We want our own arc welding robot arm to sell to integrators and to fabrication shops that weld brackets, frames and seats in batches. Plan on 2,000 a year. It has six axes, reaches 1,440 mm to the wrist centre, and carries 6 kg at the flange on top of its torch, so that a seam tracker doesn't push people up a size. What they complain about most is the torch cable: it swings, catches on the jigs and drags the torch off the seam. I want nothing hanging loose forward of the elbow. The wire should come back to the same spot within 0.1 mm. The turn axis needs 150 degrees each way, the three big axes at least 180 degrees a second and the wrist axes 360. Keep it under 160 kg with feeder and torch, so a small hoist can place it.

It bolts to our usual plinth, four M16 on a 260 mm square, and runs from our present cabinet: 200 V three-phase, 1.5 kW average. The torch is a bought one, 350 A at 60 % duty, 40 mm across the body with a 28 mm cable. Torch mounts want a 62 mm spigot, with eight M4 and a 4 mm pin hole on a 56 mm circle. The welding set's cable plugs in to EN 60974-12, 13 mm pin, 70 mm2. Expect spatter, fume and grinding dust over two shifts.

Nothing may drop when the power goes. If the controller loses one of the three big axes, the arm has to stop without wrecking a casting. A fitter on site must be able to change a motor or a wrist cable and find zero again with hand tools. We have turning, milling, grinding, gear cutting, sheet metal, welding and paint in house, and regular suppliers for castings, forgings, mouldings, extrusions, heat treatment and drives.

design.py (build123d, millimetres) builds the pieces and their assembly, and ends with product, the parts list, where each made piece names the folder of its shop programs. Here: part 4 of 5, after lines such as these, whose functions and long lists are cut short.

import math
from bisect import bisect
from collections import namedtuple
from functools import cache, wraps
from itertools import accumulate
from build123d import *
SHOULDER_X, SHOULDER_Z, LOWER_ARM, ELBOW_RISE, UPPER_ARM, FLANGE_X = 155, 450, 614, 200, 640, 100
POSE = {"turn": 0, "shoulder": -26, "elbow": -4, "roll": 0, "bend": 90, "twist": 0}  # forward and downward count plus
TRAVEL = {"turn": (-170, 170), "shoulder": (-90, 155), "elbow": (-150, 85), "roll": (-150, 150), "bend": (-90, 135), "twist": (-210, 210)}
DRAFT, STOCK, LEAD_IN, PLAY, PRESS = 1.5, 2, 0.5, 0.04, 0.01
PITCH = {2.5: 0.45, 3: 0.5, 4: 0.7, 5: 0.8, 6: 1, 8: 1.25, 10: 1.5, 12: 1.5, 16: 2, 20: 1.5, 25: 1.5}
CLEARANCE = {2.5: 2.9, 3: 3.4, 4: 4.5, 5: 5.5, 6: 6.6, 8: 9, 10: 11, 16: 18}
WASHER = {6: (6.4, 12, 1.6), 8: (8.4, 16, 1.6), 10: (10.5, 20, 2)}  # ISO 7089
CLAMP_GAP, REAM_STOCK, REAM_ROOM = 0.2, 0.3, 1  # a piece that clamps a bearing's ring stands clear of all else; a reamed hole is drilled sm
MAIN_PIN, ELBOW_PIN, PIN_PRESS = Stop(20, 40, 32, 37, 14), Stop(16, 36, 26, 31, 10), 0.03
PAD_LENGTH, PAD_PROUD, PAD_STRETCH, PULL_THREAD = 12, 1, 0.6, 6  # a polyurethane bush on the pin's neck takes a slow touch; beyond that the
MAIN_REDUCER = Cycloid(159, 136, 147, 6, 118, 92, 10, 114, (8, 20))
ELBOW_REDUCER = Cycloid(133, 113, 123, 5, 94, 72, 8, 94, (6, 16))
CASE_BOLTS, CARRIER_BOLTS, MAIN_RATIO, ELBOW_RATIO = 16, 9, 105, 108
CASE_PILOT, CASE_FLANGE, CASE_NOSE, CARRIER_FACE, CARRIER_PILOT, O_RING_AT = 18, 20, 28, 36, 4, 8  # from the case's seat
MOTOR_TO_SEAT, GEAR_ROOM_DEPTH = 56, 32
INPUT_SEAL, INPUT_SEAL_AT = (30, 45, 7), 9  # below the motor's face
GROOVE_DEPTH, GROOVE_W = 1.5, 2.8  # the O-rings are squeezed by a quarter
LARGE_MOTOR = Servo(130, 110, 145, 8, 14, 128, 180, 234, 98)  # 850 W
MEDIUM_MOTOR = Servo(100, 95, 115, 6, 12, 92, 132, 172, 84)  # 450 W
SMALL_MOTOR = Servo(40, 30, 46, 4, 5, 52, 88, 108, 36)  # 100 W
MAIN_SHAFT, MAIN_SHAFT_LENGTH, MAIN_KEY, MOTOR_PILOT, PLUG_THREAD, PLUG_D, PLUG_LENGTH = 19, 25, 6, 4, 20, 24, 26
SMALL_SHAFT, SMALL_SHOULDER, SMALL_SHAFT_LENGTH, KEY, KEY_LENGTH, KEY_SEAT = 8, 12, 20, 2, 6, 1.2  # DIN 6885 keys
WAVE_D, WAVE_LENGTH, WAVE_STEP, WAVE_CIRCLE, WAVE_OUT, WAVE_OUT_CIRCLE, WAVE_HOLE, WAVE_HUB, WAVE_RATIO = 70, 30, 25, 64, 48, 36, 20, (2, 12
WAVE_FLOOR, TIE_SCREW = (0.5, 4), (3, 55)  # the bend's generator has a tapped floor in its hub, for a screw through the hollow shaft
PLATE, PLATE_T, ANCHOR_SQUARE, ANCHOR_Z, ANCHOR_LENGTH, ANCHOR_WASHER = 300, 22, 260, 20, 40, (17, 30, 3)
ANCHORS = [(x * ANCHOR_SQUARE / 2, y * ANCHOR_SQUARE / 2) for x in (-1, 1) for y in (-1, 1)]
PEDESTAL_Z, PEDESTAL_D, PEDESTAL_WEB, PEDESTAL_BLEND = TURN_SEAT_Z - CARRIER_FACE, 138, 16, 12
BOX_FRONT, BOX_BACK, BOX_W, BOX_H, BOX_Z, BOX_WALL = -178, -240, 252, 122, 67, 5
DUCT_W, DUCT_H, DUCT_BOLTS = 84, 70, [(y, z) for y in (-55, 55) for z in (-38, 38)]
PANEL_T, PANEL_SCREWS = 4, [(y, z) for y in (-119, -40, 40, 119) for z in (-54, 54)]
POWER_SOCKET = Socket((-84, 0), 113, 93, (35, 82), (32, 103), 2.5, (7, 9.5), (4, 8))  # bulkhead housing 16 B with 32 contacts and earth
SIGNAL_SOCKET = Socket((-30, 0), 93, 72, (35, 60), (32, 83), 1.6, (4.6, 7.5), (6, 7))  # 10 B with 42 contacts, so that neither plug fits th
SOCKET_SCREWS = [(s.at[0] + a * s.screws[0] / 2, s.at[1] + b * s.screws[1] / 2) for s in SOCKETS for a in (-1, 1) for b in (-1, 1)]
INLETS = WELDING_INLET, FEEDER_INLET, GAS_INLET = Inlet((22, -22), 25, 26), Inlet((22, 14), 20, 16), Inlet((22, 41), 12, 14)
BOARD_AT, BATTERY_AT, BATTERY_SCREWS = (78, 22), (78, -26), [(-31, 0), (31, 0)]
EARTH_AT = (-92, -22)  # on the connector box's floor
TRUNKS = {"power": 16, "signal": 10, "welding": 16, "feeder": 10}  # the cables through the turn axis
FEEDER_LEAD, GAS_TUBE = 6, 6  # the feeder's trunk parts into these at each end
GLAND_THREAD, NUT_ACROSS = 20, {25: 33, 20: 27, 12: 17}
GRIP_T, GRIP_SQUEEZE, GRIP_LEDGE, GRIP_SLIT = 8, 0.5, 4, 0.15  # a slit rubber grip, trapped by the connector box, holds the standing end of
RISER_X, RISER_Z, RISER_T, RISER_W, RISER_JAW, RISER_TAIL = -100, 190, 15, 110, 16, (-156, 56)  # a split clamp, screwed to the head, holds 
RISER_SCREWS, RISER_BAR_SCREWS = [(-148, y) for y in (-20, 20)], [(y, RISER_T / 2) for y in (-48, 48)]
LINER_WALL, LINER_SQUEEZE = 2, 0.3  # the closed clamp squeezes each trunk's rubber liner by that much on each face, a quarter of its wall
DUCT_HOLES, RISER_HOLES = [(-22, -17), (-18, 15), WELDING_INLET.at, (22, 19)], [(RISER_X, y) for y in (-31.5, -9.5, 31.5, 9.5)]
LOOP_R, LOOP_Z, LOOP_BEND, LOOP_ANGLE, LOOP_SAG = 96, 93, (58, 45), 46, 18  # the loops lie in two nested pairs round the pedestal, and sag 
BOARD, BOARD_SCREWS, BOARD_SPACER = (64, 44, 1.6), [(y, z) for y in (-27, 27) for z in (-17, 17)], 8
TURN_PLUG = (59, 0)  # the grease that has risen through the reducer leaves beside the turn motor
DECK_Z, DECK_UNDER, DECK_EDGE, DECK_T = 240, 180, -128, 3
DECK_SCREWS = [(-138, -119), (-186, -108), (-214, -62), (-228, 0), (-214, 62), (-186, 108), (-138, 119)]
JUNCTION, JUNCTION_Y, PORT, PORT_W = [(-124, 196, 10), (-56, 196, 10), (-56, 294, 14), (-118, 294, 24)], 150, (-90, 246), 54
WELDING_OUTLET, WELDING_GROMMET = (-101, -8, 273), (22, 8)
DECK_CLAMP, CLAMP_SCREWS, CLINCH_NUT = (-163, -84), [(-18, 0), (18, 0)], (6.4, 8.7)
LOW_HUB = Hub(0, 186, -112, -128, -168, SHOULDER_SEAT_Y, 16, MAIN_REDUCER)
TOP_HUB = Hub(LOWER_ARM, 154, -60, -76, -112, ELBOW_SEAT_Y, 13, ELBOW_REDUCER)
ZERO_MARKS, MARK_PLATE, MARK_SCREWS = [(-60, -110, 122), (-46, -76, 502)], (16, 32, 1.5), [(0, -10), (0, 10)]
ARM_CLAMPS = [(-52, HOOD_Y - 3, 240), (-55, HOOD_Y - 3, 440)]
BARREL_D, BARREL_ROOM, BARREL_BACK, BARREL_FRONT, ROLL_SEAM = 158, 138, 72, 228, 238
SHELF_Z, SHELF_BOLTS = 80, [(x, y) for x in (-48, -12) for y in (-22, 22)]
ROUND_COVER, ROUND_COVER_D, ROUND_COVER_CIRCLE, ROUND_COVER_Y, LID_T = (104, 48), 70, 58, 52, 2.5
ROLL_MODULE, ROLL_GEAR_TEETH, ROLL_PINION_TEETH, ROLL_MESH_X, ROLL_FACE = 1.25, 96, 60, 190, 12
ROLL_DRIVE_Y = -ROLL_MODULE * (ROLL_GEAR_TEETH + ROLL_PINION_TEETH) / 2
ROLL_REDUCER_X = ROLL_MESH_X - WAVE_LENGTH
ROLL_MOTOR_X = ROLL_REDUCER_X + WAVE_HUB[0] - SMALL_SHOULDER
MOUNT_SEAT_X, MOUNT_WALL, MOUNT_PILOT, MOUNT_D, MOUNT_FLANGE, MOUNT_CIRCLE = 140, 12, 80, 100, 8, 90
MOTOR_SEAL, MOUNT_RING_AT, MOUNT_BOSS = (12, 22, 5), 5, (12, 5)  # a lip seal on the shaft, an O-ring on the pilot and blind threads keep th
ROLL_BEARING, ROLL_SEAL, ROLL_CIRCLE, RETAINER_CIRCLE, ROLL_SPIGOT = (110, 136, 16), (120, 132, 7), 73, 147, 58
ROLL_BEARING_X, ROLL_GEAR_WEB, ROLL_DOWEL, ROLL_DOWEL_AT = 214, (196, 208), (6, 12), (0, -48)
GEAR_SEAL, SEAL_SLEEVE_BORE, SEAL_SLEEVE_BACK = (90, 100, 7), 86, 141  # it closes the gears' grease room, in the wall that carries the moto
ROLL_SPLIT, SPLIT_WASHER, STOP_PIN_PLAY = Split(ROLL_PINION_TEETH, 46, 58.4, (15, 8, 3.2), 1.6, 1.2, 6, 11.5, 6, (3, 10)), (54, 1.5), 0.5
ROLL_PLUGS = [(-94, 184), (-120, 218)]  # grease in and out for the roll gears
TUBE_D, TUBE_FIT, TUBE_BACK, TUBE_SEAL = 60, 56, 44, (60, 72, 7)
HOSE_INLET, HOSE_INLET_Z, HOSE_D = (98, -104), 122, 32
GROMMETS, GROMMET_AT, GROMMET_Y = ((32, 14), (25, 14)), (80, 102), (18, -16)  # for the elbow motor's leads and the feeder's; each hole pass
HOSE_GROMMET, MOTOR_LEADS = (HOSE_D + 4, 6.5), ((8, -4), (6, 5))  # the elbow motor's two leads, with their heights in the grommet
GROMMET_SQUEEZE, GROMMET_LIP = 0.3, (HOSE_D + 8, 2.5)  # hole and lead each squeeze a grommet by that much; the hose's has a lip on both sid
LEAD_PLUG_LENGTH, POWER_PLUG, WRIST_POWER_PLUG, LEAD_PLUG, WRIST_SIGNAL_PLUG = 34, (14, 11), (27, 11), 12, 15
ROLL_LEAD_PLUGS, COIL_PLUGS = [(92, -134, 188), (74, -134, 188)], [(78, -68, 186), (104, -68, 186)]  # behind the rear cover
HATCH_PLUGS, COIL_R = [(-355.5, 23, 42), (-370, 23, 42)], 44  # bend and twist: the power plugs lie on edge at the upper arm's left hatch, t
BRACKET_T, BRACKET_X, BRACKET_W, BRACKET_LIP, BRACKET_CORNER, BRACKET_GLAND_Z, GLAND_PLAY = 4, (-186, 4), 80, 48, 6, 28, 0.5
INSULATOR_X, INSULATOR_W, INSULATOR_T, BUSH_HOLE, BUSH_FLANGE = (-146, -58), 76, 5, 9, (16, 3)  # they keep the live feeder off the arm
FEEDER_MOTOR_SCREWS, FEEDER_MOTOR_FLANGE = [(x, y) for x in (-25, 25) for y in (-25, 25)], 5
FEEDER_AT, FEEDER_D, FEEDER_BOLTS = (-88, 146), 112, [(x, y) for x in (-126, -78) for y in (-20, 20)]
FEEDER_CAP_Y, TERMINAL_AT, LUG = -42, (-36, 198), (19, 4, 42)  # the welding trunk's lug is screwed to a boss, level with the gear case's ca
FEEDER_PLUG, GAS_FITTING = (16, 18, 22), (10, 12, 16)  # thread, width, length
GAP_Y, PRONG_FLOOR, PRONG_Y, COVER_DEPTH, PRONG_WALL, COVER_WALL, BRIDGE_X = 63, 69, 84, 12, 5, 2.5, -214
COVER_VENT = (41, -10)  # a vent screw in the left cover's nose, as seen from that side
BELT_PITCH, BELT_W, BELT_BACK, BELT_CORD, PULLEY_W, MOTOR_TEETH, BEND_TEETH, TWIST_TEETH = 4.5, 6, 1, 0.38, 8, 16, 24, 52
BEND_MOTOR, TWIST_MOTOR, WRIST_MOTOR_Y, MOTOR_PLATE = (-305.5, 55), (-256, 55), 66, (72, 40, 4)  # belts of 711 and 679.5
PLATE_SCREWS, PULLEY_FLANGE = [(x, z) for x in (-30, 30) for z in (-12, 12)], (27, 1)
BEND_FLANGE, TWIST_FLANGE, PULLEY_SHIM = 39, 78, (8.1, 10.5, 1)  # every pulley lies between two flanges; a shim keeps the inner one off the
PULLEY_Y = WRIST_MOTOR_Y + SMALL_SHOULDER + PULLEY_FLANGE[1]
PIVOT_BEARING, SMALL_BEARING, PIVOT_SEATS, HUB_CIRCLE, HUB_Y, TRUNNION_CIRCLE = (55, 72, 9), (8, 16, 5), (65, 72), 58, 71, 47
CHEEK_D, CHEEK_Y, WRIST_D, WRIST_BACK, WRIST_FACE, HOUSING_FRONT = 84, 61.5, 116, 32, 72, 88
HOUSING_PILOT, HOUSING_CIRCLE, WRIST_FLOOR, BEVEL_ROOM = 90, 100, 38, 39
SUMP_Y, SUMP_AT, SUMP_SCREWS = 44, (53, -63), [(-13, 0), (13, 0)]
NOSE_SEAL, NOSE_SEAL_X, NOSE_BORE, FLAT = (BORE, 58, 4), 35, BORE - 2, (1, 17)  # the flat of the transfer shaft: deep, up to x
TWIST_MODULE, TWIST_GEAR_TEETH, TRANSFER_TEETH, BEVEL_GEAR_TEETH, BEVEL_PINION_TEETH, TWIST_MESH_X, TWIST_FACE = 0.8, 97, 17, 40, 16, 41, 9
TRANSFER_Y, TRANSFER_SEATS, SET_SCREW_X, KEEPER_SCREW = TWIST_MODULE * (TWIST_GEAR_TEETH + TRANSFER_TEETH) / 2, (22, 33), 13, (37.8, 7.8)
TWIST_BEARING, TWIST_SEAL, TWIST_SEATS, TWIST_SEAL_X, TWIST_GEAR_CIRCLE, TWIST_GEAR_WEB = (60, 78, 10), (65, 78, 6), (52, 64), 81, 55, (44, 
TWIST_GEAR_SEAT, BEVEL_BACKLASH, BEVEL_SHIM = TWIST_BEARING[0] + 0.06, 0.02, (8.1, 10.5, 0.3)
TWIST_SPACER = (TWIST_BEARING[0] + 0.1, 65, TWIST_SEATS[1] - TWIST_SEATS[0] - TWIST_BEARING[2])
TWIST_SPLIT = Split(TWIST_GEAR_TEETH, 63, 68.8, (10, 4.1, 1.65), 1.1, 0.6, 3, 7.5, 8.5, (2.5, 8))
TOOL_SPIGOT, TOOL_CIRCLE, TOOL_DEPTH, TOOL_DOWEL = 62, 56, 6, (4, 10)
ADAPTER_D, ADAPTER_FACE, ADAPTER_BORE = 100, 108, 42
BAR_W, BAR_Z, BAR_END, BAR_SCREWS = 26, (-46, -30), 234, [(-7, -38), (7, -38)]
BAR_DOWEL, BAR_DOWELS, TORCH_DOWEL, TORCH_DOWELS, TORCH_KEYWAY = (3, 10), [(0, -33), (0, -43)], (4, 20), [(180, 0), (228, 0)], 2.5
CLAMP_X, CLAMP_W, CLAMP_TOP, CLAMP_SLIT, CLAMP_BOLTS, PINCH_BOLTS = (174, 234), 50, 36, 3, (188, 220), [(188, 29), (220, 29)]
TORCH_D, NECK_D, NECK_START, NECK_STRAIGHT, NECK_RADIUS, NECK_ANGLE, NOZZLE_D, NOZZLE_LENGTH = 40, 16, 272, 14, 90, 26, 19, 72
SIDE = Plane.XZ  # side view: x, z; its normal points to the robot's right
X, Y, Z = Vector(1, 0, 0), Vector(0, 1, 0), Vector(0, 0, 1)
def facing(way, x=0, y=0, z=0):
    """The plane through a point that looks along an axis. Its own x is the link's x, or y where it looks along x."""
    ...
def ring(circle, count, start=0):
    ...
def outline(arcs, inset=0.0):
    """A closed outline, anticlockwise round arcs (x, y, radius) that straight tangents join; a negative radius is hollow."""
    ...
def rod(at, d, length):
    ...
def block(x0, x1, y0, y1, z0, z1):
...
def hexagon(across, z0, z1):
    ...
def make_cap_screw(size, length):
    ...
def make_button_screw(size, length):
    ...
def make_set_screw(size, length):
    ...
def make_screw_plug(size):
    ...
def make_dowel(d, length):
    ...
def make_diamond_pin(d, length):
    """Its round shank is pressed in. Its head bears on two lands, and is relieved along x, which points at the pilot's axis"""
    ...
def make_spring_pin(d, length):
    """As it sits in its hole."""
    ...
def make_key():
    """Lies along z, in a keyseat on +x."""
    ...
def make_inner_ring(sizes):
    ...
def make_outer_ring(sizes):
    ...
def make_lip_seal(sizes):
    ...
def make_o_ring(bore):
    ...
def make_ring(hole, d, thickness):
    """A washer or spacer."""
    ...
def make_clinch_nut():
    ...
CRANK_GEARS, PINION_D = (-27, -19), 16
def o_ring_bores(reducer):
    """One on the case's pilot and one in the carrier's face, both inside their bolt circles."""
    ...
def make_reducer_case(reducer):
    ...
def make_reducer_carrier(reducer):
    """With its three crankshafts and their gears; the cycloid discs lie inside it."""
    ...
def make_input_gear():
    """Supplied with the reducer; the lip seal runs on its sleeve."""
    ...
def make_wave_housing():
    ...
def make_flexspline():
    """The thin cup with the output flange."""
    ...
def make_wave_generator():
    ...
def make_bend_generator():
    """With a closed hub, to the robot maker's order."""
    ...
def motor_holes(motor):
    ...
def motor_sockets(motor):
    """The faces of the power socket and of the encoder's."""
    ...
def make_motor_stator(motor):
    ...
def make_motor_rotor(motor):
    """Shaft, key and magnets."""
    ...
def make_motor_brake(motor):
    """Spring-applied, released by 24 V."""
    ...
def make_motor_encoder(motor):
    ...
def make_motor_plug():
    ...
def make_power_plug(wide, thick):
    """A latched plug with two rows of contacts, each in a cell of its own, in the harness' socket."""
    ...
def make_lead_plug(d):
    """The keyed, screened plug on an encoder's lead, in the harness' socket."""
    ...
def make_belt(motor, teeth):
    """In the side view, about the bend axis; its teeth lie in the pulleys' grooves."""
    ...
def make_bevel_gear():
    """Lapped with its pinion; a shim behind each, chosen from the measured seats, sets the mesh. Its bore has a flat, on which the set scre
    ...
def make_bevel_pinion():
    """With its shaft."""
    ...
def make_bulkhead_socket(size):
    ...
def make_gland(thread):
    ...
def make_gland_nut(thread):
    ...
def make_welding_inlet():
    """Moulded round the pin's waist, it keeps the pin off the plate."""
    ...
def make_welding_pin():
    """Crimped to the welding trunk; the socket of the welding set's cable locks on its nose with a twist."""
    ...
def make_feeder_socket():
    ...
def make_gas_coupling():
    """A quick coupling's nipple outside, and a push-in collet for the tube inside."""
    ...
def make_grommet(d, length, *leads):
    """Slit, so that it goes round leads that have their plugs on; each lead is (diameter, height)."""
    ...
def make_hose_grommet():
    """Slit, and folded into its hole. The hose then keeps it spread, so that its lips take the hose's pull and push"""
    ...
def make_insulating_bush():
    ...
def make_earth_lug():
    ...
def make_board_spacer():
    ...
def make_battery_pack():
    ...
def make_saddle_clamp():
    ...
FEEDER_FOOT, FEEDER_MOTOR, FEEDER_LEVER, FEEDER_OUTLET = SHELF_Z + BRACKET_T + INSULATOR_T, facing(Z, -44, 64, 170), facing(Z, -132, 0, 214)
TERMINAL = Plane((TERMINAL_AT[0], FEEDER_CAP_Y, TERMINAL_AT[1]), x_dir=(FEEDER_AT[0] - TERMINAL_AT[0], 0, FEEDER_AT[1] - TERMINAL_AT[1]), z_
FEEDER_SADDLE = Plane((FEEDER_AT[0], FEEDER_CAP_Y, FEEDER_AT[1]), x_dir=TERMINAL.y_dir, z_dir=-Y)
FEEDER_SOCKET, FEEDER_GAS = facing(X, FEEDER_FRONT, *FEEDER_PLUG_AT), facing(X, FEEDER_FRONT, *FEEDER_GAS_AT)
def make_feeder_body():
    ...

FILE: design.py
@piece
def make_welding_lug():
    wide, thick, length = LUG
    d = TRUNKS["welding"]
    with BuildPart() as lug:
        extrude(Face(outline([(0, 0, wide / 2), (12, 0, d / 2)])), thick, dir=Z)
        Hole(WASHER[10][0] / 2)
        add(rod(facing(X, 14, 0, d / 2), d, length - 14))
    return lug.part


@piece
def make_lug_boot():
    """Grips the lug's barrel, and covers its screw."""
    d, barrel = TRUNKS["welding"], facing(X, 0, 0, TRUNKS["welding"] / 2)
    with BuildPart() as boot:
        add([spun([(0, 0), (28, 0), (28, 20, 2), (0, 20)]), rod(barrel, d + 4, LUG[2])])
        add([rod(Plane.XY, 24, 18), rod(barrel, d - 0.4, LUG[2]), block(-20, LUG[2] / 2, -20, 20, -4, LUG[1])], mode=Mode.SUBTRACT)
    return boot.part


@piece
def make_feeder_plug():
    thread, d, length = FEEDER_PLUG
    with BuildPart() as plug:
        add(spun([(0, -7), (thread, -7), (thread, 0), (d, 0), (d, 9, 1), (d - 3, 9), (d - 3, 16), (d - 8, length), (0, length)]))
    return plug.part


@piece
def make_gas_fitting():
    thread, across, length = GAS_FITTING
    with BuildPart() as fitting:
        add([hexagon(across, 0, 6), spun([(0, -7), (thread, -7, 0.5), (thread, 0), (across - 1, 0), (across - 1, length, 1), (0, length)])])
        Hole(GAS_TUBE / 2 - 1)
    return fitting.part


@piece
def make_feeder_motor():
    with BuildPart() as motor:
        with BuildSketch():
            RectangleRounded(60, 60, 5)
            with Locations(*FEEDER_MOTOR_SCREWS):
                Circle(CLEARANCE[4] / 2, mode=Mode.SUBTRACT)
        extrude(amount=FEEDER_MOTOR_FLANGE)
        add(spun([(0, 0), (48, 0), (48, 10), (62, 10, 2), (62, 116, 3), (0, 116)]))
    return motor.part


@piece
def make_feeder_lever():
    """Presses the rollers on the wire."""
    with BuildPart() as lever:
        add(spun([(0, -10), (8, -10, 0.5), (8, 0), (11, 0), (11, 12), (17, 12, 1), (17, 44, 2), (0, 44)]))
    return lever.part


@piece
def make_feeder_outlet():
    """The brass socket that takes wire, gas and current to the torch cable."""
    with BuildPart() as outlet:
        add(spun([(0, -14), (16, -14, 1), (16, 0), (24, 0), (24, 14), (34, 14, 2), (34, 36, 2), (28, 36), (28, 46), (0, 46)]))
    return outlet.part


@piece
def make_outlet_boot():
    """Stretched over the live outlet; it also covers the torch cable's end."""
    with BuildPart() as boot:
        add(spun([(32, 1), (38, 1, 0.5), (38, 38), (32, 46), (32, 56, 0.5), (28, 56), (28, 37), (32, 37)]))
    return boot.part


NECK_BEND = Pos(NECK_START + NECK_STRAIGHT, 0, -NECK_RADIUS) * Rot(0, NECK_ANGLE, 0) * Pos(0, 0, NECK_RADIUS) * Rot(0, 90, 0)


@piece
def make_torch_body():
    """Cable socket, shock sensor and the nut that holds the neck."""
    with BuildPart() as torch:
        add(facing(X) * spun([(0, ADAPTER_FACE + 2), (28, ADAPTER_FACE + 2), (28, 124), (36, 128), (36, 146), (TORCH_D - PLAY, 146, 1), (TORCH_D - PLAY, CLAMP_X[1]),
                              (46, CLAMP_X[1], 0.5), (46, 256, 3), (36, 256), (26, NECK_START), (0, NECK_START)]))
        add(block(140, CLAMP_X[1] - 2, -TORCH_DOWEL[0] / 2 - PRESS, TORCH_DOWEL[0] / 2 + PRESS, -TORCH_D / 2, TORCH_KEYWAY - TORCH_D / 2), mode=Mode.SUBTRACT)
    return torch.part


@piece
def make_torch_neck():
    with BuildPart() as neck:
        add(rod(facing(X, NECK_START), NECK_D, NECK_STRAIGHT))
        with BuildSketch(facing(X, NECK_START + NECK_STRAIGHT)):
            Circle(NECK_D / 2)
        revolve(axis=Axis((NECK_START + NECK_STRAIGHT, 0, -NECK_RADIUS), Y), revolution_arc=NECK_ANGLE)
        add(rod(Plane(NECK_BEND), NECK_D, 14))
    return neck.part


@piece
def make_contact_tip():
    """With its holder, from the neck's end."""
    with BuildPart() as tip:
        add(spun([(1.4, 0), (NOZZLE_D - 1, 0), (NOZZLE_D - 1, 14), (15, 14), (15, 30), (9, 34), (7, NOZZLE_LENGTH + 6), (4, NOZZLE_LENGTH + 12), (1.4, NOZZLE_LENGTH + 12)]))
    return tip.part


@piece
def make_gas_nozzle():
    with BuildPart() as nozzle:
        add(spun([(15, 14), (NOZZLE_D, 14, 0.5), (NOZZLE_D, NOZZLE_LENGTH + 2), (NOZZLE_D - 2, NOZZLE_LENGTH + 14), (14, NOZZLE_LENGTH + 14), (15, NOZZLE_LENGTH)]))
    return nozzle.part


# ================================================================ where the links and drives stand
BASE = Pos(0, 0, ANCHOR_LENGTH - ANCHOR_Z - ANCHOR_WASHER[2])  # the sole stands on a steel bed, into which the anchor bolts go
HEAD = BASE * Rot(0, 0, POSE["turn"])
LOWER = HEAD * Pos(SHOULDER_X, 0, SHOULDER_Z) * Rot(0, POSE["shoulder"], 0)
CASING = LOWER * Pos(0, 0, LOWER_ARM) * Rot(0, POSE["elbow"], 0)
UPPER = CASING * Pos(UPPER_ARM, 0, ELBOW_RISE) * Rot(POSE["roll"], 0, 0)
WRIST = UPPER * Rot(0, POSE["bend"], 0)
TOOL = WRIST * Rot(POSE["twist"], 0, 0)


def on(frame, at):
    return frame * at.location


def up(frame, z):
    return frame * Pos(0, 0, z)


def fitted(frame, at, spots, part):
    """Copies of a part at spots on a plane of a link or a unit."""
    return [frame * place * part for place in places(at, spots)]


PANEL = on(BASE, facing(X, BOX_BACK - PANEL_T, 0, BOX_Z))
PANEL_OUT, PANEL_IN = facing(-Z), facing(Z, z=PANEL_T)
TURN_REDUCER, SHOULDER_REDUCER, ELBOW_GEARBOX = on(HEAD, TURN_SEAT), on(HEAD, SHOULDER_SEAT), on(CASING, ELBOW_SEAT)
TURN_DRIVE, SHOULDER_DRIVE, ELBOW_DRIVE = (up(seat, -MOTOR_TO_SEAT) * Rot(0, 0, turn) for seat, turn in ((TURN_REDUCER, -90), (SHOULDER_REDUCER, 180), (ELBOW_GEARBOX, 0)))
MAIN_DRIVES = (TURN_DRIVE, SHOULDER_DRIVE, ELBOW_DRIVE)
ROLL_AXIS = on(CASING, facing(X, 0, 0, ELBOW_RISE))
ROLL_SIDE = on(CASING, facing(X, 0, ROLL_DRIVE_Y, ELBOW_RISE))
ROLL_DRIVE, ROLL_REDUCER = up(ROLL_SIDE, ROLL_MOTOR_X), up(ROLL_SIDE, ROLL_REDUCER_X)

ROLL_OUTPUT = ROLL_REDUCER * Rot(0, 0, 180 / ROLL_PINION_TEETH)
BEND_DRIVE, TWIST_DRIVE = (on(UPPER, facing(Y * side, x, side * WRIST_MOTOR_Y, z)) for side, (x, z) in WRIST_MOTORS.items())
WRIST_DRIVES, SMALL_DRIVES = (BEND_DRIVE, TWIST_DRIVE), (ROLL_DRIVE, BEND_DRIVE, TWIST_DRIVE)
BEND_HUB, TRUNNION = on(UPPER, facing(-Y, y=-GAP_Y)), on(WRIST, facing(Y, y=GAP_Y))
BEND_REDUCER, BEND_OUTPUT = on(WRIST, BEND_SEAT), on(UPPER, BEND_SEAT)
TWIST_AXIS, TOOL_AXIS, TRANSFER = on(WRIST, facing(X)), on(TOOL, facing(X)), on(WRIST, facing(X, y=TRANSFER_Y))
SMALL_BEARINGS = [up(frame, z) for frame, seats in ((BEND_HUB, (INNER_SEAT, OUTER_SEAT)), (TRUNNION, (INNER_SEAT, OUTER_SEAT)), (TRANSFER, TRANSFER_SEATS)) for z in seats]
BEND_WHEEL, TWIST_WHEEL = (up(frame, PULLEY_Y - GAP_Y) for frame in (BEND_HUB, TRUNNION))
WASHER_SEATS = [up(ROLL_REDUCER, WAVE_HUB[1]), up(BEND_WHEEL, PULLEY_W), up(TWIST_WHEEL, PULLEY_W)]
PULLEY_SEAT = SMALL_SHOULDER + PULLEY_FLANGE[1]
GLAND, LUG_SEAT = on(CASING, facing(-X, BRACKET_X[0], 0, SHELF_Z + BRACKET_GLAND_Z)), on(CASING, TERMINAL)
SADDLES = [on(HEAD, facing(Z, *DECK_CLAMP, DECK_Z + DECK_T)), *[on(LOWER, facing(-Y, *spot)) for spot in ARM_CLAMPS], on(CASING, FEEDER_SADDLE)]
PLUGS = [on(drive, at) for drive, motor in zip(MAIN_DRIVES, (MEDIUM_MOTOR, LARGE_MOTOR, MEDIUM_MOTOR)) for at in motor_sockets(motor)]
MARKS = [*[on(LOWER, facing(Y, *spot)) for spot in ZERO_MARKS], on(HEAD, RING_MARK_SEAT), *[on(CASING, seat) for seat in CASING_MARK_SEATS], *[on(WRIST, seat) for seat in WRIST_MARK_SEATS]]
STOPS = [on(BASE, TURN_STOP), on(HEAD, SHOULDER_PAD), on(CASING, ELBOW_PAD)]
RISER, RISER_TOP = on(HEAD, RISER_SEAT), facing(Z, z=RISER_T)
POWER_PLUGS, LEAD_PLUGS = ([on(CASING, facing(Z, *spot)), *[on(UPPER, Plane((x, side * y, z), x_dir=Z, z_dir=Y * side)) for x, y, z in HATCH_PLUGS]] for spot, side in zip(ROLL_LEAD_PLUGS, (1, -1)))
LOW_SEAT, TOP_SEAT = (facing(Y, 0, hub.seat - CARRIER_FACE, hub.z) for hub in (LOW_HUB, TOP_HUB))
LOW_WEB, TOP_WEB = (facing(-Y, 0, hub.seat - CARRIER_FACE - hub.web, hub.z) for hub in (LOW_HUB, TOP_HUB))
UNDER_BRACKET = facing(-Z, z=SHELF_Z)
CASE_TOP, FACE_RING_AT, INPUT_GEAR_END = facing(Z, z=CASE_FLANGE), CARRIER_FACE - GROOVE_DEPTH / 2, MOTOR_TO_SEAT + CRANK_GEARS[1] + 2
PINION, TWIST_GEAR = up(ROLL_OUTPUT, WAVE_LENGTH), up(TOOL_AXIS, TWIST_MESH_X)
cap = make_cap_screw


def wound(gear, split, half):
    """Where a split gear's loose half stands: one tooth on."""
    return up(gear, half) * Rot(0, 0, 360 / split.teeth)


def spring_places(gear, split, half):
    return [gear * Rot(0, 0, 90 * k + 180 / split.teeth) * Pos(split.circle / 2, split.fitted / 2, half) * Rot(90, 0, 0) for k in range(4)]


def liner(trunk):
    return make_grommet(trunk + 2 * (LINER_WALL + LINER_SQUEEZE), RISER_T + 2, (trunk - 2 * LINER_SQUEEZE, 0))


def tight_grommet(hole, length, *leads):
    return make_grommet(hole + 2 * GROMMET_SQUEEZE, length, *[(d - 2 * GROMMET_SQUEEZE, height) for d, height in leads])


def stop_pad(pin):
    return Pos(0, 0, pin.body) * make_ring(pin.neck - PAD_STRETCH, pin.d + 2 * PAD_PROUD, PAD_LENGTH)


def pinned(frame, at, spots, size, make=make_dowel):
    """Pins that stand half in each of two pieces, which meet in a plane."""
    return fitted(frame, at.offset(-size[1] / 2), spots, make(*size))


if __name__ == "__main__":
    assembly = Compound(children=[
        BASE * make_base(),  # Base
        *fitted(BASE, facing(Z, z=ANCHOR_Z), ANCHORS, make_ring(*ANCHOR_WASHER)),  # Anchor washer
        *fitted(BASE, facing(Z, z=ANCHOR_Z + ANCHOR_WASHER[2]), ANCHORS, cap(16, ANCHOR_LENGTH)),  # Anchor bolt
        BASE * make_connector_box(),  # Connector box
        *fitted(BASE, BOX_FLOOR, DUCT_BOLTS, cap(6, 20)),  # Box screw
        *fitted(BASE, BOX_FLOOR, [EARTH_AT], make_earth_lug()),  # Earth lug
        *fitted(BASE, BOX_FLOOR.offset(1), [EARTH_AT], cap(5, 8)),  # Earth screw
        on(BASE, facing(X, BOX_FRONT, 0, BOX_Z)) * make_duct_grip(),  # Duct grip
        PANEL * make_connector_plate(),  # Connector plate
        *fitted(PANEL, PANEL_OUT, PANEL_SCREWS, cap(4, 10)),  # Panel screw
        *fitted(PANEL, PANEL_OUT, [POWER_SOCKET.at], make_bulkhead_socket(POWER_SOCKET)),  # Cabinet socket
        *fitted(PANEL, PANEL_OUT, [SIGNAL_SOCKET.at], make_bulkhead_socket(SIGNAL_SOCKET)),  # Encoder socket
        *fitted(PANEL, PANEL_OUT.offset(4), SOCKET_SCREWS, cap(4, 8)),  # Socket screw
        *fitted(PANEL, PANEL_IN, [WELDING_INLET.at], make_welding_inlet()),  # Welding inlet
        *fitted(PANEL, PANEL_IN, [WELDING_INLET.at], make_welding_pin()),  # Welding pin
        *fitted(PANEL, Plane.XY, [WELDING_INLET.at], make_gland_nut(WELDING_INLET.thread)),  # Welding inlet nut
        *fitted(PANEL, PANEL_IN, [FEEDER_INLET.at], make_feeder_socket()),  # Feeder socket
        *fitted(PANEL, Plane.XY, [FEEDER_INLET.at], make_gland_nut(FEEDER_INLET.thread)),  # Gland nut
        *fitted(PANEL, PANEL_IN, [GAS_INLET.at], make_gas_coupling()),  # Gas coupling
        *fitted(PANEL, Plane.XY, [GAS_INLET.at], make_gland_nut(GAS_INLET.thread)),  # Gas coupling nut
        GLAND * make_gland(GLAND_THREAD),  # Cable gland
        up(GLAND, -BRACKET_T) * make_gland_nut(GLAND_THREAD),  # Gland nut
        *fitted(PANEL, PANEL_IN, shifted(BOARD_SCREWS, BOARD_AT), make_board_spacer()),  # Board spacer
        *fitted(PANEL, PANEL_IN.offset(BOARD_SPACER), [BOARD_AT], make_battery_board()),  # Battery board
        *fitted(PANEL, PANEL_IN.offset(BOARD_SPACER + BOARD[2]), shifted(BOARD_SCREWS, BOARD_AT), cap(3, 6)),  # Board screw
        *fitted(PANEL, PANEL_IN, [BATTERY_AT], make_battery_pack()),  # Battery pack
        *fitted(PANEL, PANEL_IN.offset(2), shifted(BATTERY_SCREWS, BATTERY_AT), cap(3, 6)),  # Battery screw
        *[place * make_stop_pin(MAIN_PIN) for place in STOPS[:2]],  # Stop pin
        STOPS[2] * make_stop_pin(ELBOW_PIN),  # Elbow stop pin
        *[place * stop_pad(MAIN_PIN) for place in STOPS[:2]],  # Stop pad
        STOPS[2] * stop_pad(ELBOW_PIN),  # Elbow stop pad

        HEAD * make_turning_head(),  # Turning head
        up(HEAD, DECK_Z) * make_deck_plate(),  # Deck plate
        *fitted(HEAD, facing(Z, z=DECK_Z + DECK_T), DECK_SCREWS, cap(5, 12)),  # Deck screw
        *fitted(HEAD, facing(-Z, z=DECK_Z), shifted(CLAMP_SCREWS, DECK_CLAMP), make_clinch_nut()),  # Clinch nut
        RISER * make_riser_clamp(),  # Riser clamp
        RISER * make_riser_bar(),  # Riser bar
        *fitted(RISER, RISER_TOP, RISER_HOLES[::2], liner(TRUNKS["power"])),  # Large liner
        *fitted(RISER, RISER_TOP, RISER_HOLES[1::2], liner(TRUNKS["signal"])),  # Small liner
        *fitted(RISER, facing(-X, RISER_X - RISER_JAW), RISER_BAR_SCREWS, cap(5, 30)),  # Riser bar screw
        *fitted(RISER, RISER_TOP, RISER_SCREWS, cap(6, 25)),  # Riser screw
        on(HEAD, WELDING_SEAT) * tight_grommet(*WELDING_GROMMET, (TRUNKS["welding"], 0)),  # Welding grommet
        on(HEAD, facing(Y, PORT[0], JUNCTION_Y, PORT[1])) * make_port_cover(),  # Port cover
        *fitted(HEAD, facing(Y, PORT[0], JUNCTION_Y + LID_T, PORT[1]), PORT_SCREWS, cap(4, 8)),  # Port screw
        *[seat * make_reducer_case(MAIN_REDUCER) for seat in (TURN_REDUCER, SHOULDER_REDUCER)],  # Main reducer case
        *[seat * make_reducer_carrier(MAIN_REDUCER) for seat in (TURN_REDUCER, SHOULDER_REDUCER * Rot(0, 0, -POSE["shoulder"]))],  # Main reducer carrier
        *[up(drive, MOTOR_TO_SEAT) * make_input_gear() for drive in MAIN_DRIVES[:2]],  # Main input gear
        *[up(seat, -O_RING_AT) * make_o_ring(o_ring_bores(MAIN_REDUCER)[0]) for seat in (TURN_REDUCER, SHOULDER_REDUCER)],  # Main O-ring
        *[up(seat, FACE_RING_AT) * make_o_ring(o_ring_bores(MAIN_REDUCER)[1]) for seat in (TURN_REDUCER, SHOULDER_REDUCER)],  # Main face O-ring
        *[s for seat in (TURN_REDUCER, SHOULDER_REDUCER) for s in fitted(seat, CASE_TOP, ring(MAIN_REDUCER.bolt_circle, CASE_BOLTS, 180 / CASE_BOLTS), cap(6, 35))],  # Main case screw
        *fitted(BASE, facing(-Z, z=PEDESTAL_Z - PEDESTAL_WEB), carrier_holes(MAIN_REDUCER), cap(10, 30)),  # Turn carrier screw
        *pinned(BASE, facing(Z, z=PEDESTAL_Z), carrier_dowel(MAIN_REDUCER), MAIN_REDUCER.dowel, make_diamond_pin),  # Main dowel
        *pinned(LOWER, LOW_SEAT, carrier_dowel(MAIN_REDUCER), MAIN_REDUCER.dowel, make_diamond_pin),  # Main dowel
        *[up(drive, INPUT_SEAL_AT) * make_lip_seal(INPUT_SEAL) for drive in MAIN_DRIVES],  # Input seal
        *[up(drive, INPUT_GEAR_END) * make_ring(5.3, 10, 1) for drive in MAIN_DRIVES],  # Seal washer
        *[up(drive, INPUT_GEAR_END + 1) * cap(5, 25) for drive in MAIN_DRIVES],  # Input gear screw
        *[drive * make_motor_stator(MEDIUM_MOTOR) for drive in (TURN_DRIVE, ELBOW_DRIVE)],  # Medium stator
        *[drive * make_motor_rotor(MEDIUM_MOTOR) for drive in (TURN_DRIVE, ELBOW_DRIVE)],  # Medium rotor
        *[drive * make_motor_brake(MEDIUM_MOTOR) for drive in (TURN_DRIVE, ELBOW_DRIVE)],  # Medium brake
        *[drive * make_motor_encoder(MEDIUM_MOTOR) for drive in (TURN_DRIVE, ELBOW_DRIVE)],  # Medium encoder
        *[s for drive in (TURN_DRIVE, ELBOW_DRIVE) for s in fitted(drive, facing(-Z, z=-MEDIUM_MOTOR.plate), motor_holes(MEDIUM_MOTOR), cap(6, 25))],  # Medium motor screw
        SHOULDER_DRIVE * make_motor_stator(LARGE_MOTOR),  # Large stator
        SHOULDER_DRIVE * make_motor_rotor(LARGE_MOTOR),  # Large rotor
        SHOULDER_DRIVE * make_motor_brake(LARGE_MOTOR),  # Large brake
        SHOULDER_DRIVE * make_motor_encoder(LARGE_MOTOR),  # Large encoder
        *fitted(SHOULDER_DRIVE, facing(-Z, z=-LARGE_MOTOR.plate), motor_holes(LARGE_MOTOR), cap(8, 30)),  # Large motor screw
        *[place * make_motor_plug() for place in PLUGS],  # Motor plug
        on(HEAD, RING_TOP) * make_screw_plug(10),  # Grease plug
        *[on(LOWER, facing(-Y, 0, hub.outer, hub.z)) * make_screw_plug(10) for hub in (LOW_HUB, TOP_HUB)],  # Grease plug
        on(BASE, GREASE_INLET) * make_set_screw(10, 8),  # Taper plug
        *fitted(HEAD, TURN_MOTOR, [TURN_PLUG], make_set_screw(10, 8)),  # Taper plug
        on(CASING, ELBOW_PLUG) * make_set_screw(10, 8),  # Taper plug
        *fitted(CASING, ROLL_PLUG_SEAT, ROLL_PLUGS, make_set_screw(10, 8)),  # Taper plug

        LOWER * make_lower_arm(),  # Lower arm
        *fitted(LOWER, LOW_WEB, carrier_holes(MAIN_REDUCER), make_ring(*WASHER[10])),  # Shoulder washer
        *fitted(LOWER, LOW_WEB.offset(WASHER[10][2]), carrier_holes(MAIN_REDUCER), cap(10, 30)),  # Shoulder carrier screw
        *fitted(LOWER, TOP_WEB, carrier_holes(ELBOW_REDUCER), make_ring(*WASHER[8])),  # Elbow washer
        *fitted(LOWER, TOP_WEB.offset(WASHER[8][2]), carrier_holes(ELBOW_REDUCER), cap(8, 25)),  # Elbow carrier screw
        *pinned(LOWER, TOP_SEAT, carrier_dowel(ELBOW_REDUCER), ELBOW_REDUCER.dowel, make_diamond_pin),  # Elbow dowel
        *[place * make_zero_mark() for place in MARKS],  # Zero mark
        *[s for place in MARKS for s in fitted(place, facing(Z, z=MARK_PLATE[2]), MARK_SCREWS, make_button_screw(3, 6))],  # Zero mark screw
        *[place * make_saddle_clamp() for place in SADDLES],  # Saddle clamp
        *[s for place in SADDLES for s in fitted(place, facing(Z, z=2), CLAMP_SCREWS, cap(5, 10))],  # Saddle screw

        CASING * make_elbow_casing(),  # Elbow casing
        ELBOW_GEARBOX * make_reducer_case(ELBOW_REDUCER),  # Elbow reducer case
        ELBOW_GEARBOX * Rot(0, 0, POSE["elbow"]) * make_reducer_carrier(ELBOW_REDUCER),  # Elbow reducer carrier
        up(ELBOW_DRIVE, MOTOR_TO_SEAT) * make_input_gear(),  # Elbow input gear
        up(ELBOW_GEARBOX, -O_RING_AT) * make_o_ring(o_ring_bores(ELBOW_REDUCER)[0]),  # Elbow O-ring
        up(ELBOW_GEARBOX, FACE_RING_AT) * make_o_ring(o_ring_bores(ELBOW_REDUCER)[1]),  # Elbow face O-ring
        *fitted(ELBOW_GEARBOX, CASE_TOP, ring(ELBOW_REDUCER.bolt_circle, CASE_BOLTS, 180 / CASE_BOLTS), cap(5, 30)),  # Elbow case screw
        *fitted(CASING, LEAD_OUTLET, LEAD_OUTLETS[:1], tight_grommet(*GROMMETS[0], *MOTOR_LEADS)),  # Motor grommet
        *fitted(CASING, LEAD_OUTLET, LEAD_OUTLETS[1:], tight_grommet(*GROMMETS[1], (TRUNKS["feeder"], 0))),  # Feeder grommet
        on(CASING, facing(-Z, *HOSE_INLET, HOSE_INLET_Z - 0.5)) * make_hose_grommet(),  # Hose grommet
        on(CASING, ROUND_COVER_SEAT) * make_round_cover(),  # Round cover
        *fitted(CASING, ROUND_COVER_SEAT.offset(LID_T), ROUND_COVER_SCREWS, make_button_screw(4, 8)),  # Round cover screw
        on(CASING, CASING_BACK) * make_rear_cover(),  # Rear cover
        *fitted(CASING, CASING_BACK.offset(REAR_SEAT), spots_of(REAR_HOLES), cap(4, 12)),  # Rear cover screw
        on(CASING, CASING_BACK.offset(SEAL_BOSS - COVER_WALL)) * Rot(180, 0, 0) * make_lip_seal(TUBE_SEAL),  # Tube seal
        up(ROLL_SIDE, MOUNT_SEAT_X - MOUNT_FLANGE) * make_roll_motor_mount(),  # Roll motor mount
        up(ROLL_REDUCER, -MOTOR_SEAL[2]) * make_lip_seal(MOTOR_SEAL),  # Roll motor seal
        up(ROLL_SIDE, MOUNT_SEAT_X + MOUNT_RING_AT) * make_o_ring(MOUNT_PILOT - 2 * GROOVE_DEPTH),  # Mount O-ring
        *fitted(CASING, MOUNT_SEAT.offset(MOUNT_FLANGE), ring(MOUNT_CIRCLE, 4, 45), cap(5, 16)),  # Mount screw
        *[drive * make_motor_stator(SMALL_MOTOR) for drive in SMALL_DRIVES],  # Small stator
        *[drive * make_motor_rotor(SMALL_MOTOR) for drive in SMALL_DRIVES],  # Small rotor
        *[drive * make_motor_brake(SMALL_MOTOR) for drive in SMALL_DRIVES],  # Small brake
        *[drive * make_motor_encoder(SMALL_MOTOR) for drive in SMALL_DRIVES],  # Small encoder
        *[s for drive in SMALL_DRIVES for s in fitted(drive, facing(-Z, z=-SMALL_MOTOR.plate), motor_holes(SMALL_MOTOR), cap(4, 10))],  # Small motor screw
        *[place * make_power_plug(*POWER_PLUG) for place in POWER_PLUGS],  # Power plug
        *[place * make_lead_plug(LEAD_PLUG) for place in LEAD_PLUGS],  # Lead plug
        on(CASING, facing(Z, *COIL_PLUGS[0])) * make_power_plug(*WRIST_POWER_PLUG),  # Wrist power plug
        on(CASING, facing(Z, *COIL_PLUGS[1])) * make_lead_plug(WRIST_SIGNAL_PLUG),  # Wrist signal plug
        *[place * make_wave_housing() for place in (ROLL_REDUCER, BEND_REDUCER)],  # Strain wave housing
        *[place * make_flexspline() for place in (ROLL_OUTPUT, BEND_OUTPUT)],  # Flexspline
        ROLL_REDUCER * make_wave_generator(),  # Wave generator
        BEND_OUTPUT * make_bend_generator(),  # Bend generator
        *[s for place in (ROLL_REDUCER, BEND_REDUCER) for s in fitted(place, facing(Z, z=WAVE_STEP), ring(WAVE_CIRCLE, 6, 30), cap(3, 30))],  # Strain wave screw
        PINION * make_roll_pinion(),  # Roll pinion
        wound(PINION, ROLL_SPLIT, PINION_HALF) * make_loose_pinion(),  # Loose pinion
        *[place * make_pinion_spring() for place in spring_places(PINION, ROLL_SPLIT, PINION_HALF)],  # Pinion spring
        *pinned(PINION, facing(Z, z=PINION_HALF), stop_pin_spot(ROLL_SPLIT), ROLL_SPLIT.pin, make_spring_pin),  # Pinion stop pin
        up(PINION, PINION_HUB_END) * make_pinion_washer(),  # Pinion washer
        *fitted(PINION, facing(Z, z=PINION_HUB_END + SPLIT_WASHER[1]), ring(WAVE_OUT_CIRCLE, 6), cap(4, 20)),  # Pinion screw
        up(ROLL_AXIS, ROLL_MESH_X) * make_roll_gear(),  # Roll gear
        *fitted(ROLL_AXIS, facing(-Z, z=ROLL_GEAR_WEB[0]), GEAR_SCREWS, cap(4, 20)),  # Roll gear screw
        up(ROLL_AXIS, ROLL_GEAR_WEB[1]) * make_roll_shaft(),  # Roll shaft
        *pinned(UPPER, ROOT, [ROLL_DOWEL_AT], ROLL_DOWEL),  # Roll dowel
        up(ROLL_AXIS, SEAL_SLEEVE_BACK) * make_seal_sleeve(),  # Seal sleeve
        up(ROLL_AXIS, MOUNT_SEAT_X + MOUNT_WALL - GEAR_SEAL[2]) * make_lip_seal(GEAR_SEAL),  # Gear seal
        up(ROLL_AXIS, ROLL_BEARING_X) * make_inner_ring(ROLL_BEARING),  # Roll bearing inner ring
        up(ROLL_AXIS, ROLL_BEARING_X) * make_outer_ring(ROLL_BEARING),  # Roll bearing outer ring

        up(ROLL_AXIS, BARREL_FRONT + CLAMP_GAP) * make_bearing_retainer(),  # Bearing retainer
        up(ROLL_AXIS, ROLL_SEAM) * Rot(180, 0, 0) * make_lip_seal(ROLL_SEAL),  # Roll seal
        *fitted(ROLL_AXIS, facing(Z, z=ROLL_SEAM - 4.5), ring(RETAINER_CIRCLE, 8, 22.5), cap(4, 14)),  # Retainer screw
        up(ROLL_AXIS, TUBE_BACK) * make_guide_tube(),  # Guide tube
        *fitted(ROLL_AXIS, facing(-Z, z=ROLL_GEAR_WEB[0]), ROLL_SCREWS, cap(6, 55)),  # Upper arm screw

        UPPER * make_upper_arm(),  # Upper arm
        on(UPPER, facing(-Y, y=-PRONG_Y)) * make_right_cover(),  # Right cover
        on(UPPER, facing(Y, y=PRONG_Y)) * make_left_cover(),  # Left cover
        *fitted(on(UPPER, facing(Y, y=PRONG_Y)), facing(Z, z=COVER_DEPTH), [COVER_VENT], make_button_screw(4, 6)),  # Vent screw
        *[s for side in (-1, 1) for s in fitted(UPPER, facing(Y * side, y=side * (PRONG_Y + COVER_SEAT)), spots_of(COVER_HOLES), cap(4, 14))],  # Cover screw
        *[drive * make_motor_plate() for drive in WRIST_DRIVES],  # Motor plate
        *[s for drive in WRIST_DRIVES for s in fitted(drive, facing(Z, z=MOTOR_PLATE[2]), PLATE_SCREWS, cap(4, 12))],  # Motor plate screw
        *[up(drive, SMALL_SHOULDER) * make_inner_flange(PULLEY_FLANGE[0]) for drive in WRIST_DRIVES],  # Inner flange
        *[up(drive, PULLEY_SEAT) * make_pulley(MOTOR_TEETH) for drive in WRIST_DRIVES],  # Motor pulley
        *[up(drive, PULLEY_SEAT + PULLEY_W) * make_outer_flange(PULLEY_FLANGE[0]) for drive in WRIST_DRIVES],  # Outer flange
        *[up(drive, PULLEY_SEAT + PULLEY_W + PULLEY_FLANGE[1]) * cap(3, 8) for drive in WRIST_DRIVES],  # Pulley screw
        WASHER_SEATS[0] * make_end_washer(),  # End washer
        WASHER_SEATS[1] * make_outer_flange(BEND_FLANGE),  # Bend outer flange
        WASHER_SEATS[2] * make_outer_flange(TWIST_FLANGE),  # Twist outer flange
        *[up(place, PULLEY_FLANGE[1]) * cap(3, 8) for place in WASHER_SEATS[::2]],  # End screw
        up(WASHER_SEATS[1], PULLEY_FLANGE[1]) * cap(*TIE_SCREW),  # Tie screw
        on(UPPER, SIDE.offset(PULLEY_Y + PULLEY_W / 2)) * make_belt(BEND_MOTOR, BEND_TEETH),  # Bend belt
        on(UPPER, SIDE.offset(-PULLEY_Y - PULLEY_W / 2)) * make_belt(TWIST_MOTOR, TWIST_TEETH),  # Twist belt
        BEND_WHEEL * make_pulley(BEND_TEETH),  # Bend pulley
        TWIST_WHEEL * make_pulley(TWIST_TEETH),  # Twist pulley
        up(BEND_WHEEL, -PULLEY_FLANGE[1]) * make_inner_flange(BEND_FLANGE),  # Bend inner flange
        up(TWIST_WHEEL, -PULLEY_FLANGE[1]) * make_inner_flange(TWIST_FLANGE),  # Twist inner flange
        *[up(frame, PIVOT_END) * make_ring(*PULLEY_SHIM) for frame in (BEND_HUB, TRUNNION)],  # Pulley shim
        BEND_HUB * make_bend_hub(),  # Bend hub
        *fitted(BEND_HUB, facing(Z, z=HUB_Y - GAP_Y - 1.5), ring(WAVE_OUT_CIRCLE, 6), cap(4, 14)),  # Hub inner screw
        *fitted(BEND_HUB, facing(Z, z=HUB_Y - GAP_Y + 3), ring(HUB_CIRCLE, 6, 30), cap(4, 10)),  # Hub outer screw
        BEND_HUB * make_bend_shaft(),  # Bend shaft
        *[up(frame, z) * make_key() for frame, z in zip((BEND_HUB, BEND_HUB, TRUNNION), (*BEND_KEYS, BEND_KEYS[1]))],  # Key
        *[place * make_inner_ring(SMALL_BEARING) for place in SMALL_BEARINGS],  # Small bearing inner ring
        *[place * make_outer_ring(SMALL_BEARING) for place in SMALL_BEARINGS],  # Small bearing outer ring
        *[up(frame, INNER_SEAT + SMALL_BEARING[2]) * make_ring(8.1, 10.5, OUTER_SEAT - INNER_SEAT - SMALL_BEARING[2]) for frame in (BEND_HUB, TRUNNION)],  # Shaft spacer
        up(TRUNNION, INNER_SEAT) * make_inner_ring(PIVOT_BEARING),  # Pivot bearing inner ring
        up(TRUNNION, INNER_SEAT) * make_outer_ring(PIVOT_BEARING),  # Pivot bearing outer ring
        TRUNNION * make_twist_trunnion(),  # Twist trunnion
        *fitted(TRUNNION, facing(Z, z=PIVOT_END - 3.5), TRUNNION_SCREWS, cap(3, 20)),  # Trunnion screw
        up(TRUNNION, TRANSFER_Y - GAP_Y) * make_bevel_pinion(),  # Bevel pinion
        *[up(frame, seat - BEVEL_SHIM[2]) * make_ring(*BEVEL_SHIM) for frame, seat in ((TRUNNION, INNER_SEAT), (TRANSFER, TRANSFER_SEATS[0]))],  # Bevel shim

        WRIST * make_wrist_body(),  # Wrist body
        on(WRIST, SUMP_SEAT) * make_sump_cover(),  # Sump cover
        *fitted(WRIST, SUMP_SEAT.offset(LID_T), SUMP_SCREWS, cap(3, 8)),  # Sump screw
        *[on(WRIST, plug) * make_screw_plug(6) for plug in WRIST_PLUGS],  # Wrist grease plug
        *[on(WRIST, port) * make_set_screw(6, 6) for port in GREASE_PORTS],  # Grease port plug
        up(TWIST_AXIS, NOSE_SEAL_X) * make_lip_seal(NOSE_SEAL),  # Nose seal
        TRANSFER * make_transfer_shaft(),  # Transfer shaft
        TRANSFER * make_bevel_gear(),  # Bevel gear
        on(TRANSFER, Plane((SMALL_SHAFT / 2 - FLAT[0] + 4, 0, SET_SCREW_X), x_dir=Z, z_dir=X)) * make_set_screw(3, 4),  # Set screw
        up(TRANSFER, TRANSFER_SEATS[0] + SMALL_BEARING[2]) * make_bearing_spacer(),  # Bearing spacer
        *fitted(WRIST, facing(X, WRIST_FLOOR), [KEEPER_SCREW], make_button_screw(4, 6)),  # Keeper screw
        up(TWIST_AXIS, TWIST_SEATS[0]) * make_twist_housing(),  # Twist housing
        *fitted(TWIST_AXIS, facing(Z, z=HOUSING_FRONT - 5), HOUSING_SCREWS, cap(4, 20)),  # Housing screw
        *[up(TWIST_AXIS, x) * make_inner_ring(TWIST_BEARING) for x in TWIST_SEATS],  # Twist bearing inner ring
        *[up(TWIST_AXIS, x) * make_outer_ring(TWIST_BEARING) for x in TWIST_SEATS],  # Twist bearing outer ring
        up(TWIST_AXIS, TWIST_SEATS[0] + TWIST_BEARING[2]) * make_ring(*TWIST_SPACER),  # Twist spacer
        up(TWIST_AXIS, TWIST_SEAL_X + TWIST_SEAL[2]) * Rot(180, 0, 0) * make_lip_seal(TWIST_SEAL),  # Twist seal
        up(TOOL_AXIS, TWIST_GEAR_WEB[1]) * make_tool_flange(),  # Tool flange
        TWIST_GEAR * make_twist_gear(),  # Twist gear
        wound(TWIST_GEAR, TWIST_SPLIT, TWIST_HALF) * make_loose_gear(),  # Loose gear
        *[place * make_gear_spring() for place in spring_places(TWIST_GEAR, TWIST_SPLIT, TWIST_HALF)],  # Gear spring
        *pinned(TWIST_GEAR, facing(Z, z=TWIST_HALF), stop_pin_spot(TWIST_SPLIT), TWIST_SPLIT.pin, make_spring_pin),  # Gear stop pin
        *fitted(TOOL_AXIS, facing(-Z, z=TWIST_GEAR_WEB[0]), ring(TWIST_GEAR_CIRCLE, 8), cap(2.5, 10)),  # Twist gear screw

        TOOL_AXIS * make_cable_sleeve(),  # Cable sleeve
        up(TOOL_AXIS, FLANGE_X - TOOL_DEPTH + 1) * make_torch_adapter(),  # Torch adapter
        *pinned(TOOL, facing(X, FLANGE_X), TOOL_DOWELS, TOOL_DOWEL),  # Tool dowel
        *fitted(TOOL, facing(X, ADAPTER_FACE), ADAPTER_SCREWS, cap(4, 14)),  # Adapter screw
        TOOL * make_torch_bar(),  # Torch bar
        *pinned(TOOL, facing(X, ADAPTER_FACE), BAR_DOWELS, BAR_DOWEL),  # Bar dowel
        *fitted(TOOL, facing(-Z, z=TORCH_KEYWAY - TORCH_D / 2 - LEAD_IN), TORCH_DOWELS, make_dowel(*TORCH_DOWEL)),  # Torch dowel
        *fitted(TOOL, facing(-X, FLANGE_X - TOOL_DEPTH + 6.5), BAR_SCREWS, cap(5, 16)),  # Bar screw
        TOOL * make_torch_clamp(),  # Torch clamp
        *fitted(TOOL, facing(-Z, z=BAR_Z[0]), [(x, 0) for x in CLAMP_BOLTS], cap(6, 25)),  # Clamp bolt
        *fitted(TOOL, facing(Y, y=12), PINCH_BOLTS, cap(5, 25)),  # Pinch bolt
        TOOL * make_torch_body(),  # Torch body
        TOOL * make_torch_neck(),  # Torch neck
        up(TOOL * NECK_BEND, 14) * make_contact_tip(),  # Contact tip
        up(TOOL * NECK_BEND, 14) * make_gas_nozzle(),  # Gas nozzle
        up(CASING, SHELF_Z) * make_feeder_bracket(),  # Feeder bracket
        *fitted(CASING, facing(Z, z=SHELF_Z + BRACKET_T), SHELF_BOLTS, cap(8, 16)),  # Bracket screw
        up(CASING, SHELF_Z + BRACKET_T) * make_feeder_insulator(),  # Feeder insulator
        CASING * make_feeder_body(),  # Feeder body
        on(CASING, FEEDER_MOTOR) * make_feeder_motor(),  # Feeder motor
        *fitted(CASING, FEEDER_MOTOR.offset(FEEDER_MOTOR_FLANGE), FEEDER_MOTOR_SCREWS, cap(4, 12)),  # Feeder motor screw
        on(CASING, FEEDER_LEVER) * make_feeder_lever(),  # Feeder lever
        on(CASING, FEEDER_OUTLET) * make_feeder_outlet(),  # Feeder outlet
        on(CASING, FEEDER_OUTLET) * make_outlet_boot(),  # Outlet boot
        LUG_SEAT * make_welding_lug(),  # Welding lug
        up(LUG_SEAT, LUG[1]) * make_ring(*WASHER[10]),  # Welding washer
        up(LUG_SEAT, LUG[1] + WASHER[10][2]) * cap(10, 20),  # Welding screw
        LUG_SEAT * make_lug_boot(),  # Lug boot
        on(CASING, FEEDER_SOCKET) * make_feeder_plug(),  # Feeder plug
        on(CASING, FEEDER_GAS) * make_gas_fitting(),  # Gas fitting
        *fitted(CASING, UNDER_BRACKET, FEEDER_BOLTS, make_insulating_bush()),  # Insulating bush
        *fitted(CASING, UNDER_BRACKET.offset(BUSH_FLANGE[1]), FEEDER_BOLTS, make_ring(*WASHER[6])),  # Feeder washer
        *fitted(CASING, UNDER_BRACKET.offset(BUSH_FLANGE[1] + WASHER[6][2]), FEEDER_BOLTS, cap(6, 25)),  # Feeder screw
    ])

    # ------------------------------------------------------------ the product's description
    BLUE, BLACK, STEEL = "#1c54c4 paint", "#17171a paint", "steel"
    FRAMES = {"base": BASE, "head": HEAD, "lower arm": LOWER, "casing": CASING, "upper arm": UPPER, "wrist": WRIST, "flange": TOOL}

    def n(name, first=1, last=0):
        """The names of a piece's copies, from first to last."""
        return [f"{name}-{k}" for k in range(first, max(first, last) + 1)]

    def one(*names):
        return [name if name[-1].isdigit() else name + "-1" for name in names]

    def point(frame, *at):
        return [round(v, 3) for v in (frame * Pos(*at)).position]

    def way(frame, direction):
        return [round(v, 6) for v in (frame * Pos(direction)).position - frame.position]

    def made(name, material, finish):
        return {name: {"folder": name.lower().replace(" ", "_"), "material": material, "finish": finish}}

    def bought(name, what, finish, grams=0, part=None, material="steel", male=None):
        tapped_holes = (threads(part) if part else []) + ([{"male": True, "d": male[0], "pitch": (*male, PITCH[male[0]])[2], "from": [0, 0, 0], "to": [0, 0, -male[1]]}] if male else [])
        return {name: {"bought": what, "finish": finish, "material": material, **({"grams": grams} if grams else {}), **({"threads": tapped_holes} if tapped_holes else {})}}

    def servo(size, motor, what, grams):
        parts = zip(("stator", "rotor", "brake", "encoder"), (make_motor_stator, make_motor_rotor, make_motor_brake, make_motor_encoder), (BLACK, STEEL, BLACK, BLACK), grams)
        return {k: v for name, make, finish, mass in parts for k, v in bought(f"{size} {name}", what, finish, mass, make(motor)).items()}

    def motor(size, k):
        return [f"{size} {name}-{k}" for name in ("stator", "brake", "encoder", "rotor")]

    def bearing(name, k=1):
        return [f"{name} bearing inner ring-{k}", f"{name} bearing outer ring-{k}"]

    def put(copies, frame=None, direction=None, travel=60):
        return {"put": one(copies) if isinstance(copies, str) else copies, **({"from": way(frame, direction), "travel": travel} if frame is not None else {})}

    def group(name, frame, direction, travel, *steps):
        return [{"group": name, "steps": list(steps)}, put(["@" + name], frame, direction, travel)]

    def hinge(name, base, moves, frame, axis=Z):
        limits = {"range": [a - POSE[name] for a in TRAVEL[name]]} if name in POSE else {}
        return {"name": name, "type": "hinge", "on": base, "moves": moves, "at": point(frame, 0, 0, 0), "axis": way(frame, axis), **limits}

    def cable(d, *stretches, finish="black rubber"):
        """A cable through points given link by link; it leaves each toward the next, unless the point brings its own heading."""
        stops = [(link, Vector(point(FRAMES[link], *p[:3])), p[3:]) for link, points in stretches for p in points]
        ahead = lambda k: (stops[min(k + 1, len(stops) - 1)][1] - stops[k][1]).normalized() if k + 1 < len(stops) else Vector()
        behind = lambda k: (stops[k][1] - stops[k - 1][1]).normalized() if k else Vector()
        heading = lambda k, link, own: Vector(way(FRAMES[link], Vector(*own))) if own else ahead(k) + behind(k)
        return {"d": d, "finish": finish, "through": [[link, list(p), [round(v, 3) for v in heading(k, link, own).normalized()]] for k, (link, p, own) in enumerate(stops)]}

    def lead_in(k, link):
        """The last two points of a lead, into the back of a motor plug."""
        return [point(FRAMES[link].inverse() * PLUGS[k], 0, 0, PLUG_LENGTH + out) for out in (14, 0)]

    def arc(radius, z, *angles):
        return [(radius * math.cos(math.radians(a)), radius * math.sin(math.radians(a)), z) for a in angles]

    def round_tube(start, end, steps=16):
        """A slack coil round the guide tube, which winds and unwinds with the roll; start and end are (x, angle)."""
        places_on = [[a + (b - a) * k / steps for a, b in zip(start, end)] for k in range(steps + 1)]
        return [(x, y, ELBOW_RISE + z) for x, angle in places_on for y, z, _ in arc(COIL_R, 0, angle)]

    def loop(k, side):
        """A trunk's rolling loop, from the grip in the base's duct to the clamp on the head's floor: its two stretches."""
        (y, z), (riser_x, riser_y), bend = DUCT_HOLES[k], RISER_HOLES[k], LOOP_BEND[k % 2]
        low, high = LOOP_Z - bend, LOOP_Z + bend
        turn = [p for a in range(0, 181, 30) for p in arc(LOOP_R, LOOP_Z - bend * math.cos(math.radians(a)), side * (LOOP_ANGLE - math.degrees(bend * math.sin(math.radians(a)) / LOOP_R)))]
        into = [*[(x, y, BOX_Z + z, *X) for x in (TRUNK_END, BOX_FRONT + GRIP_T + 2)], (-126, side * 27, (BOX_Z + z + low) / 2), *arc(LOOP_R, low, *[side * a for a in (146, 121, 96, 71)])]
        rise, stretch = RISER_Z - high + LOOP_SAG, math.hypot(riser_x, riser_y) - LOOP_R
        foot = lambda a: abs(math.degrees(math.atan2(riser_y, riser_x))) - math.degrees(rise * (1 - math.sin(a)) / LOOP_R)
        riser = [p for a in map(math.radians, (0, 30, 60)) for p in arc(LOOP_R + stretch * (1 - math.cos(2 * a)) / 2, RISER_Z - rise * math.cos(a), side * foot(a))]
        sag = [*arc(LOOP_R, high - LOOP_SAG / 4, side * 74), *arc(LOOP_R, high - 3 * LOOP_SAG / 4, side * 102)]
        return [*into, *turn[:4]], [*turn[4:], *sag, *riser, *[(riser_x, riser_y, RISER_Z + up_by, *Z) for up_by in (0, RISER_T + 2)]]

    def service_loop(centre, radius, start, end):
        """A turn of slack in the connector box, which pays out when the plate is lifted; start and end are (x, angle)."""
        return [(start[0] + (end[0] - start[0]) * k / 6, centre[0] + y, centre[1] + z) for k in range(7) for y, z, _ in arc(radius, 0, start[1] + (end[1] - start[1]) * k / 6)]

    def bent(radius, *corners):
        """Points along straight runs from corner to corner, each of which is turned with the radius."""
        points = [Vector(corner) for corner in corners]
        run = [(*points[0], *(points[1] - points[0]))]
        for before, corner, after in zip(points, points[1:], points[2:]):
            back, ahead = (before - corner).normalized(), (after - corner).normalized()
            half = math.radians(back.get_angle(ahead)) / 2
            reach, crown = radius / math.tan(half), (back + ahead).normalized() * (radius / math.sin(half) - radius)
            run += [(*(corner + back * reach), *-back), (*(corner + crown), *(ahead - back)), (*(corner + ahead * reach), *ahead)]
        run.append((*points[-1], *(points[-1] - points[-2])))
        return [run[0], *(p for before, p in zip(run, run[1:-1]) if min(math.dist(p[:3], q[:3]) for q in (before, run[-1])) > 2), run[-1]]

    def up_to(plug, radius):
        """From the hose's end into the foot of an upright plug."""
        return bent(radius, HOSE_END, (*plug[:2], plug[2] - radius), plug)

    def roll_lead(k, x, top):
        """From the head of its plug over into the roll motor."""
        *spot, foot = ROLL_LEAD_PLUGS[k]
        head = foot + LEAD_PLUG_LENGTH
        return bent(18, (*spot, head), (*spot, head + 18), (x, ROLL_DRIVE_Y, head + 18), (x, ROLL_DRIVE_Y, ELBOW_RISE + top))
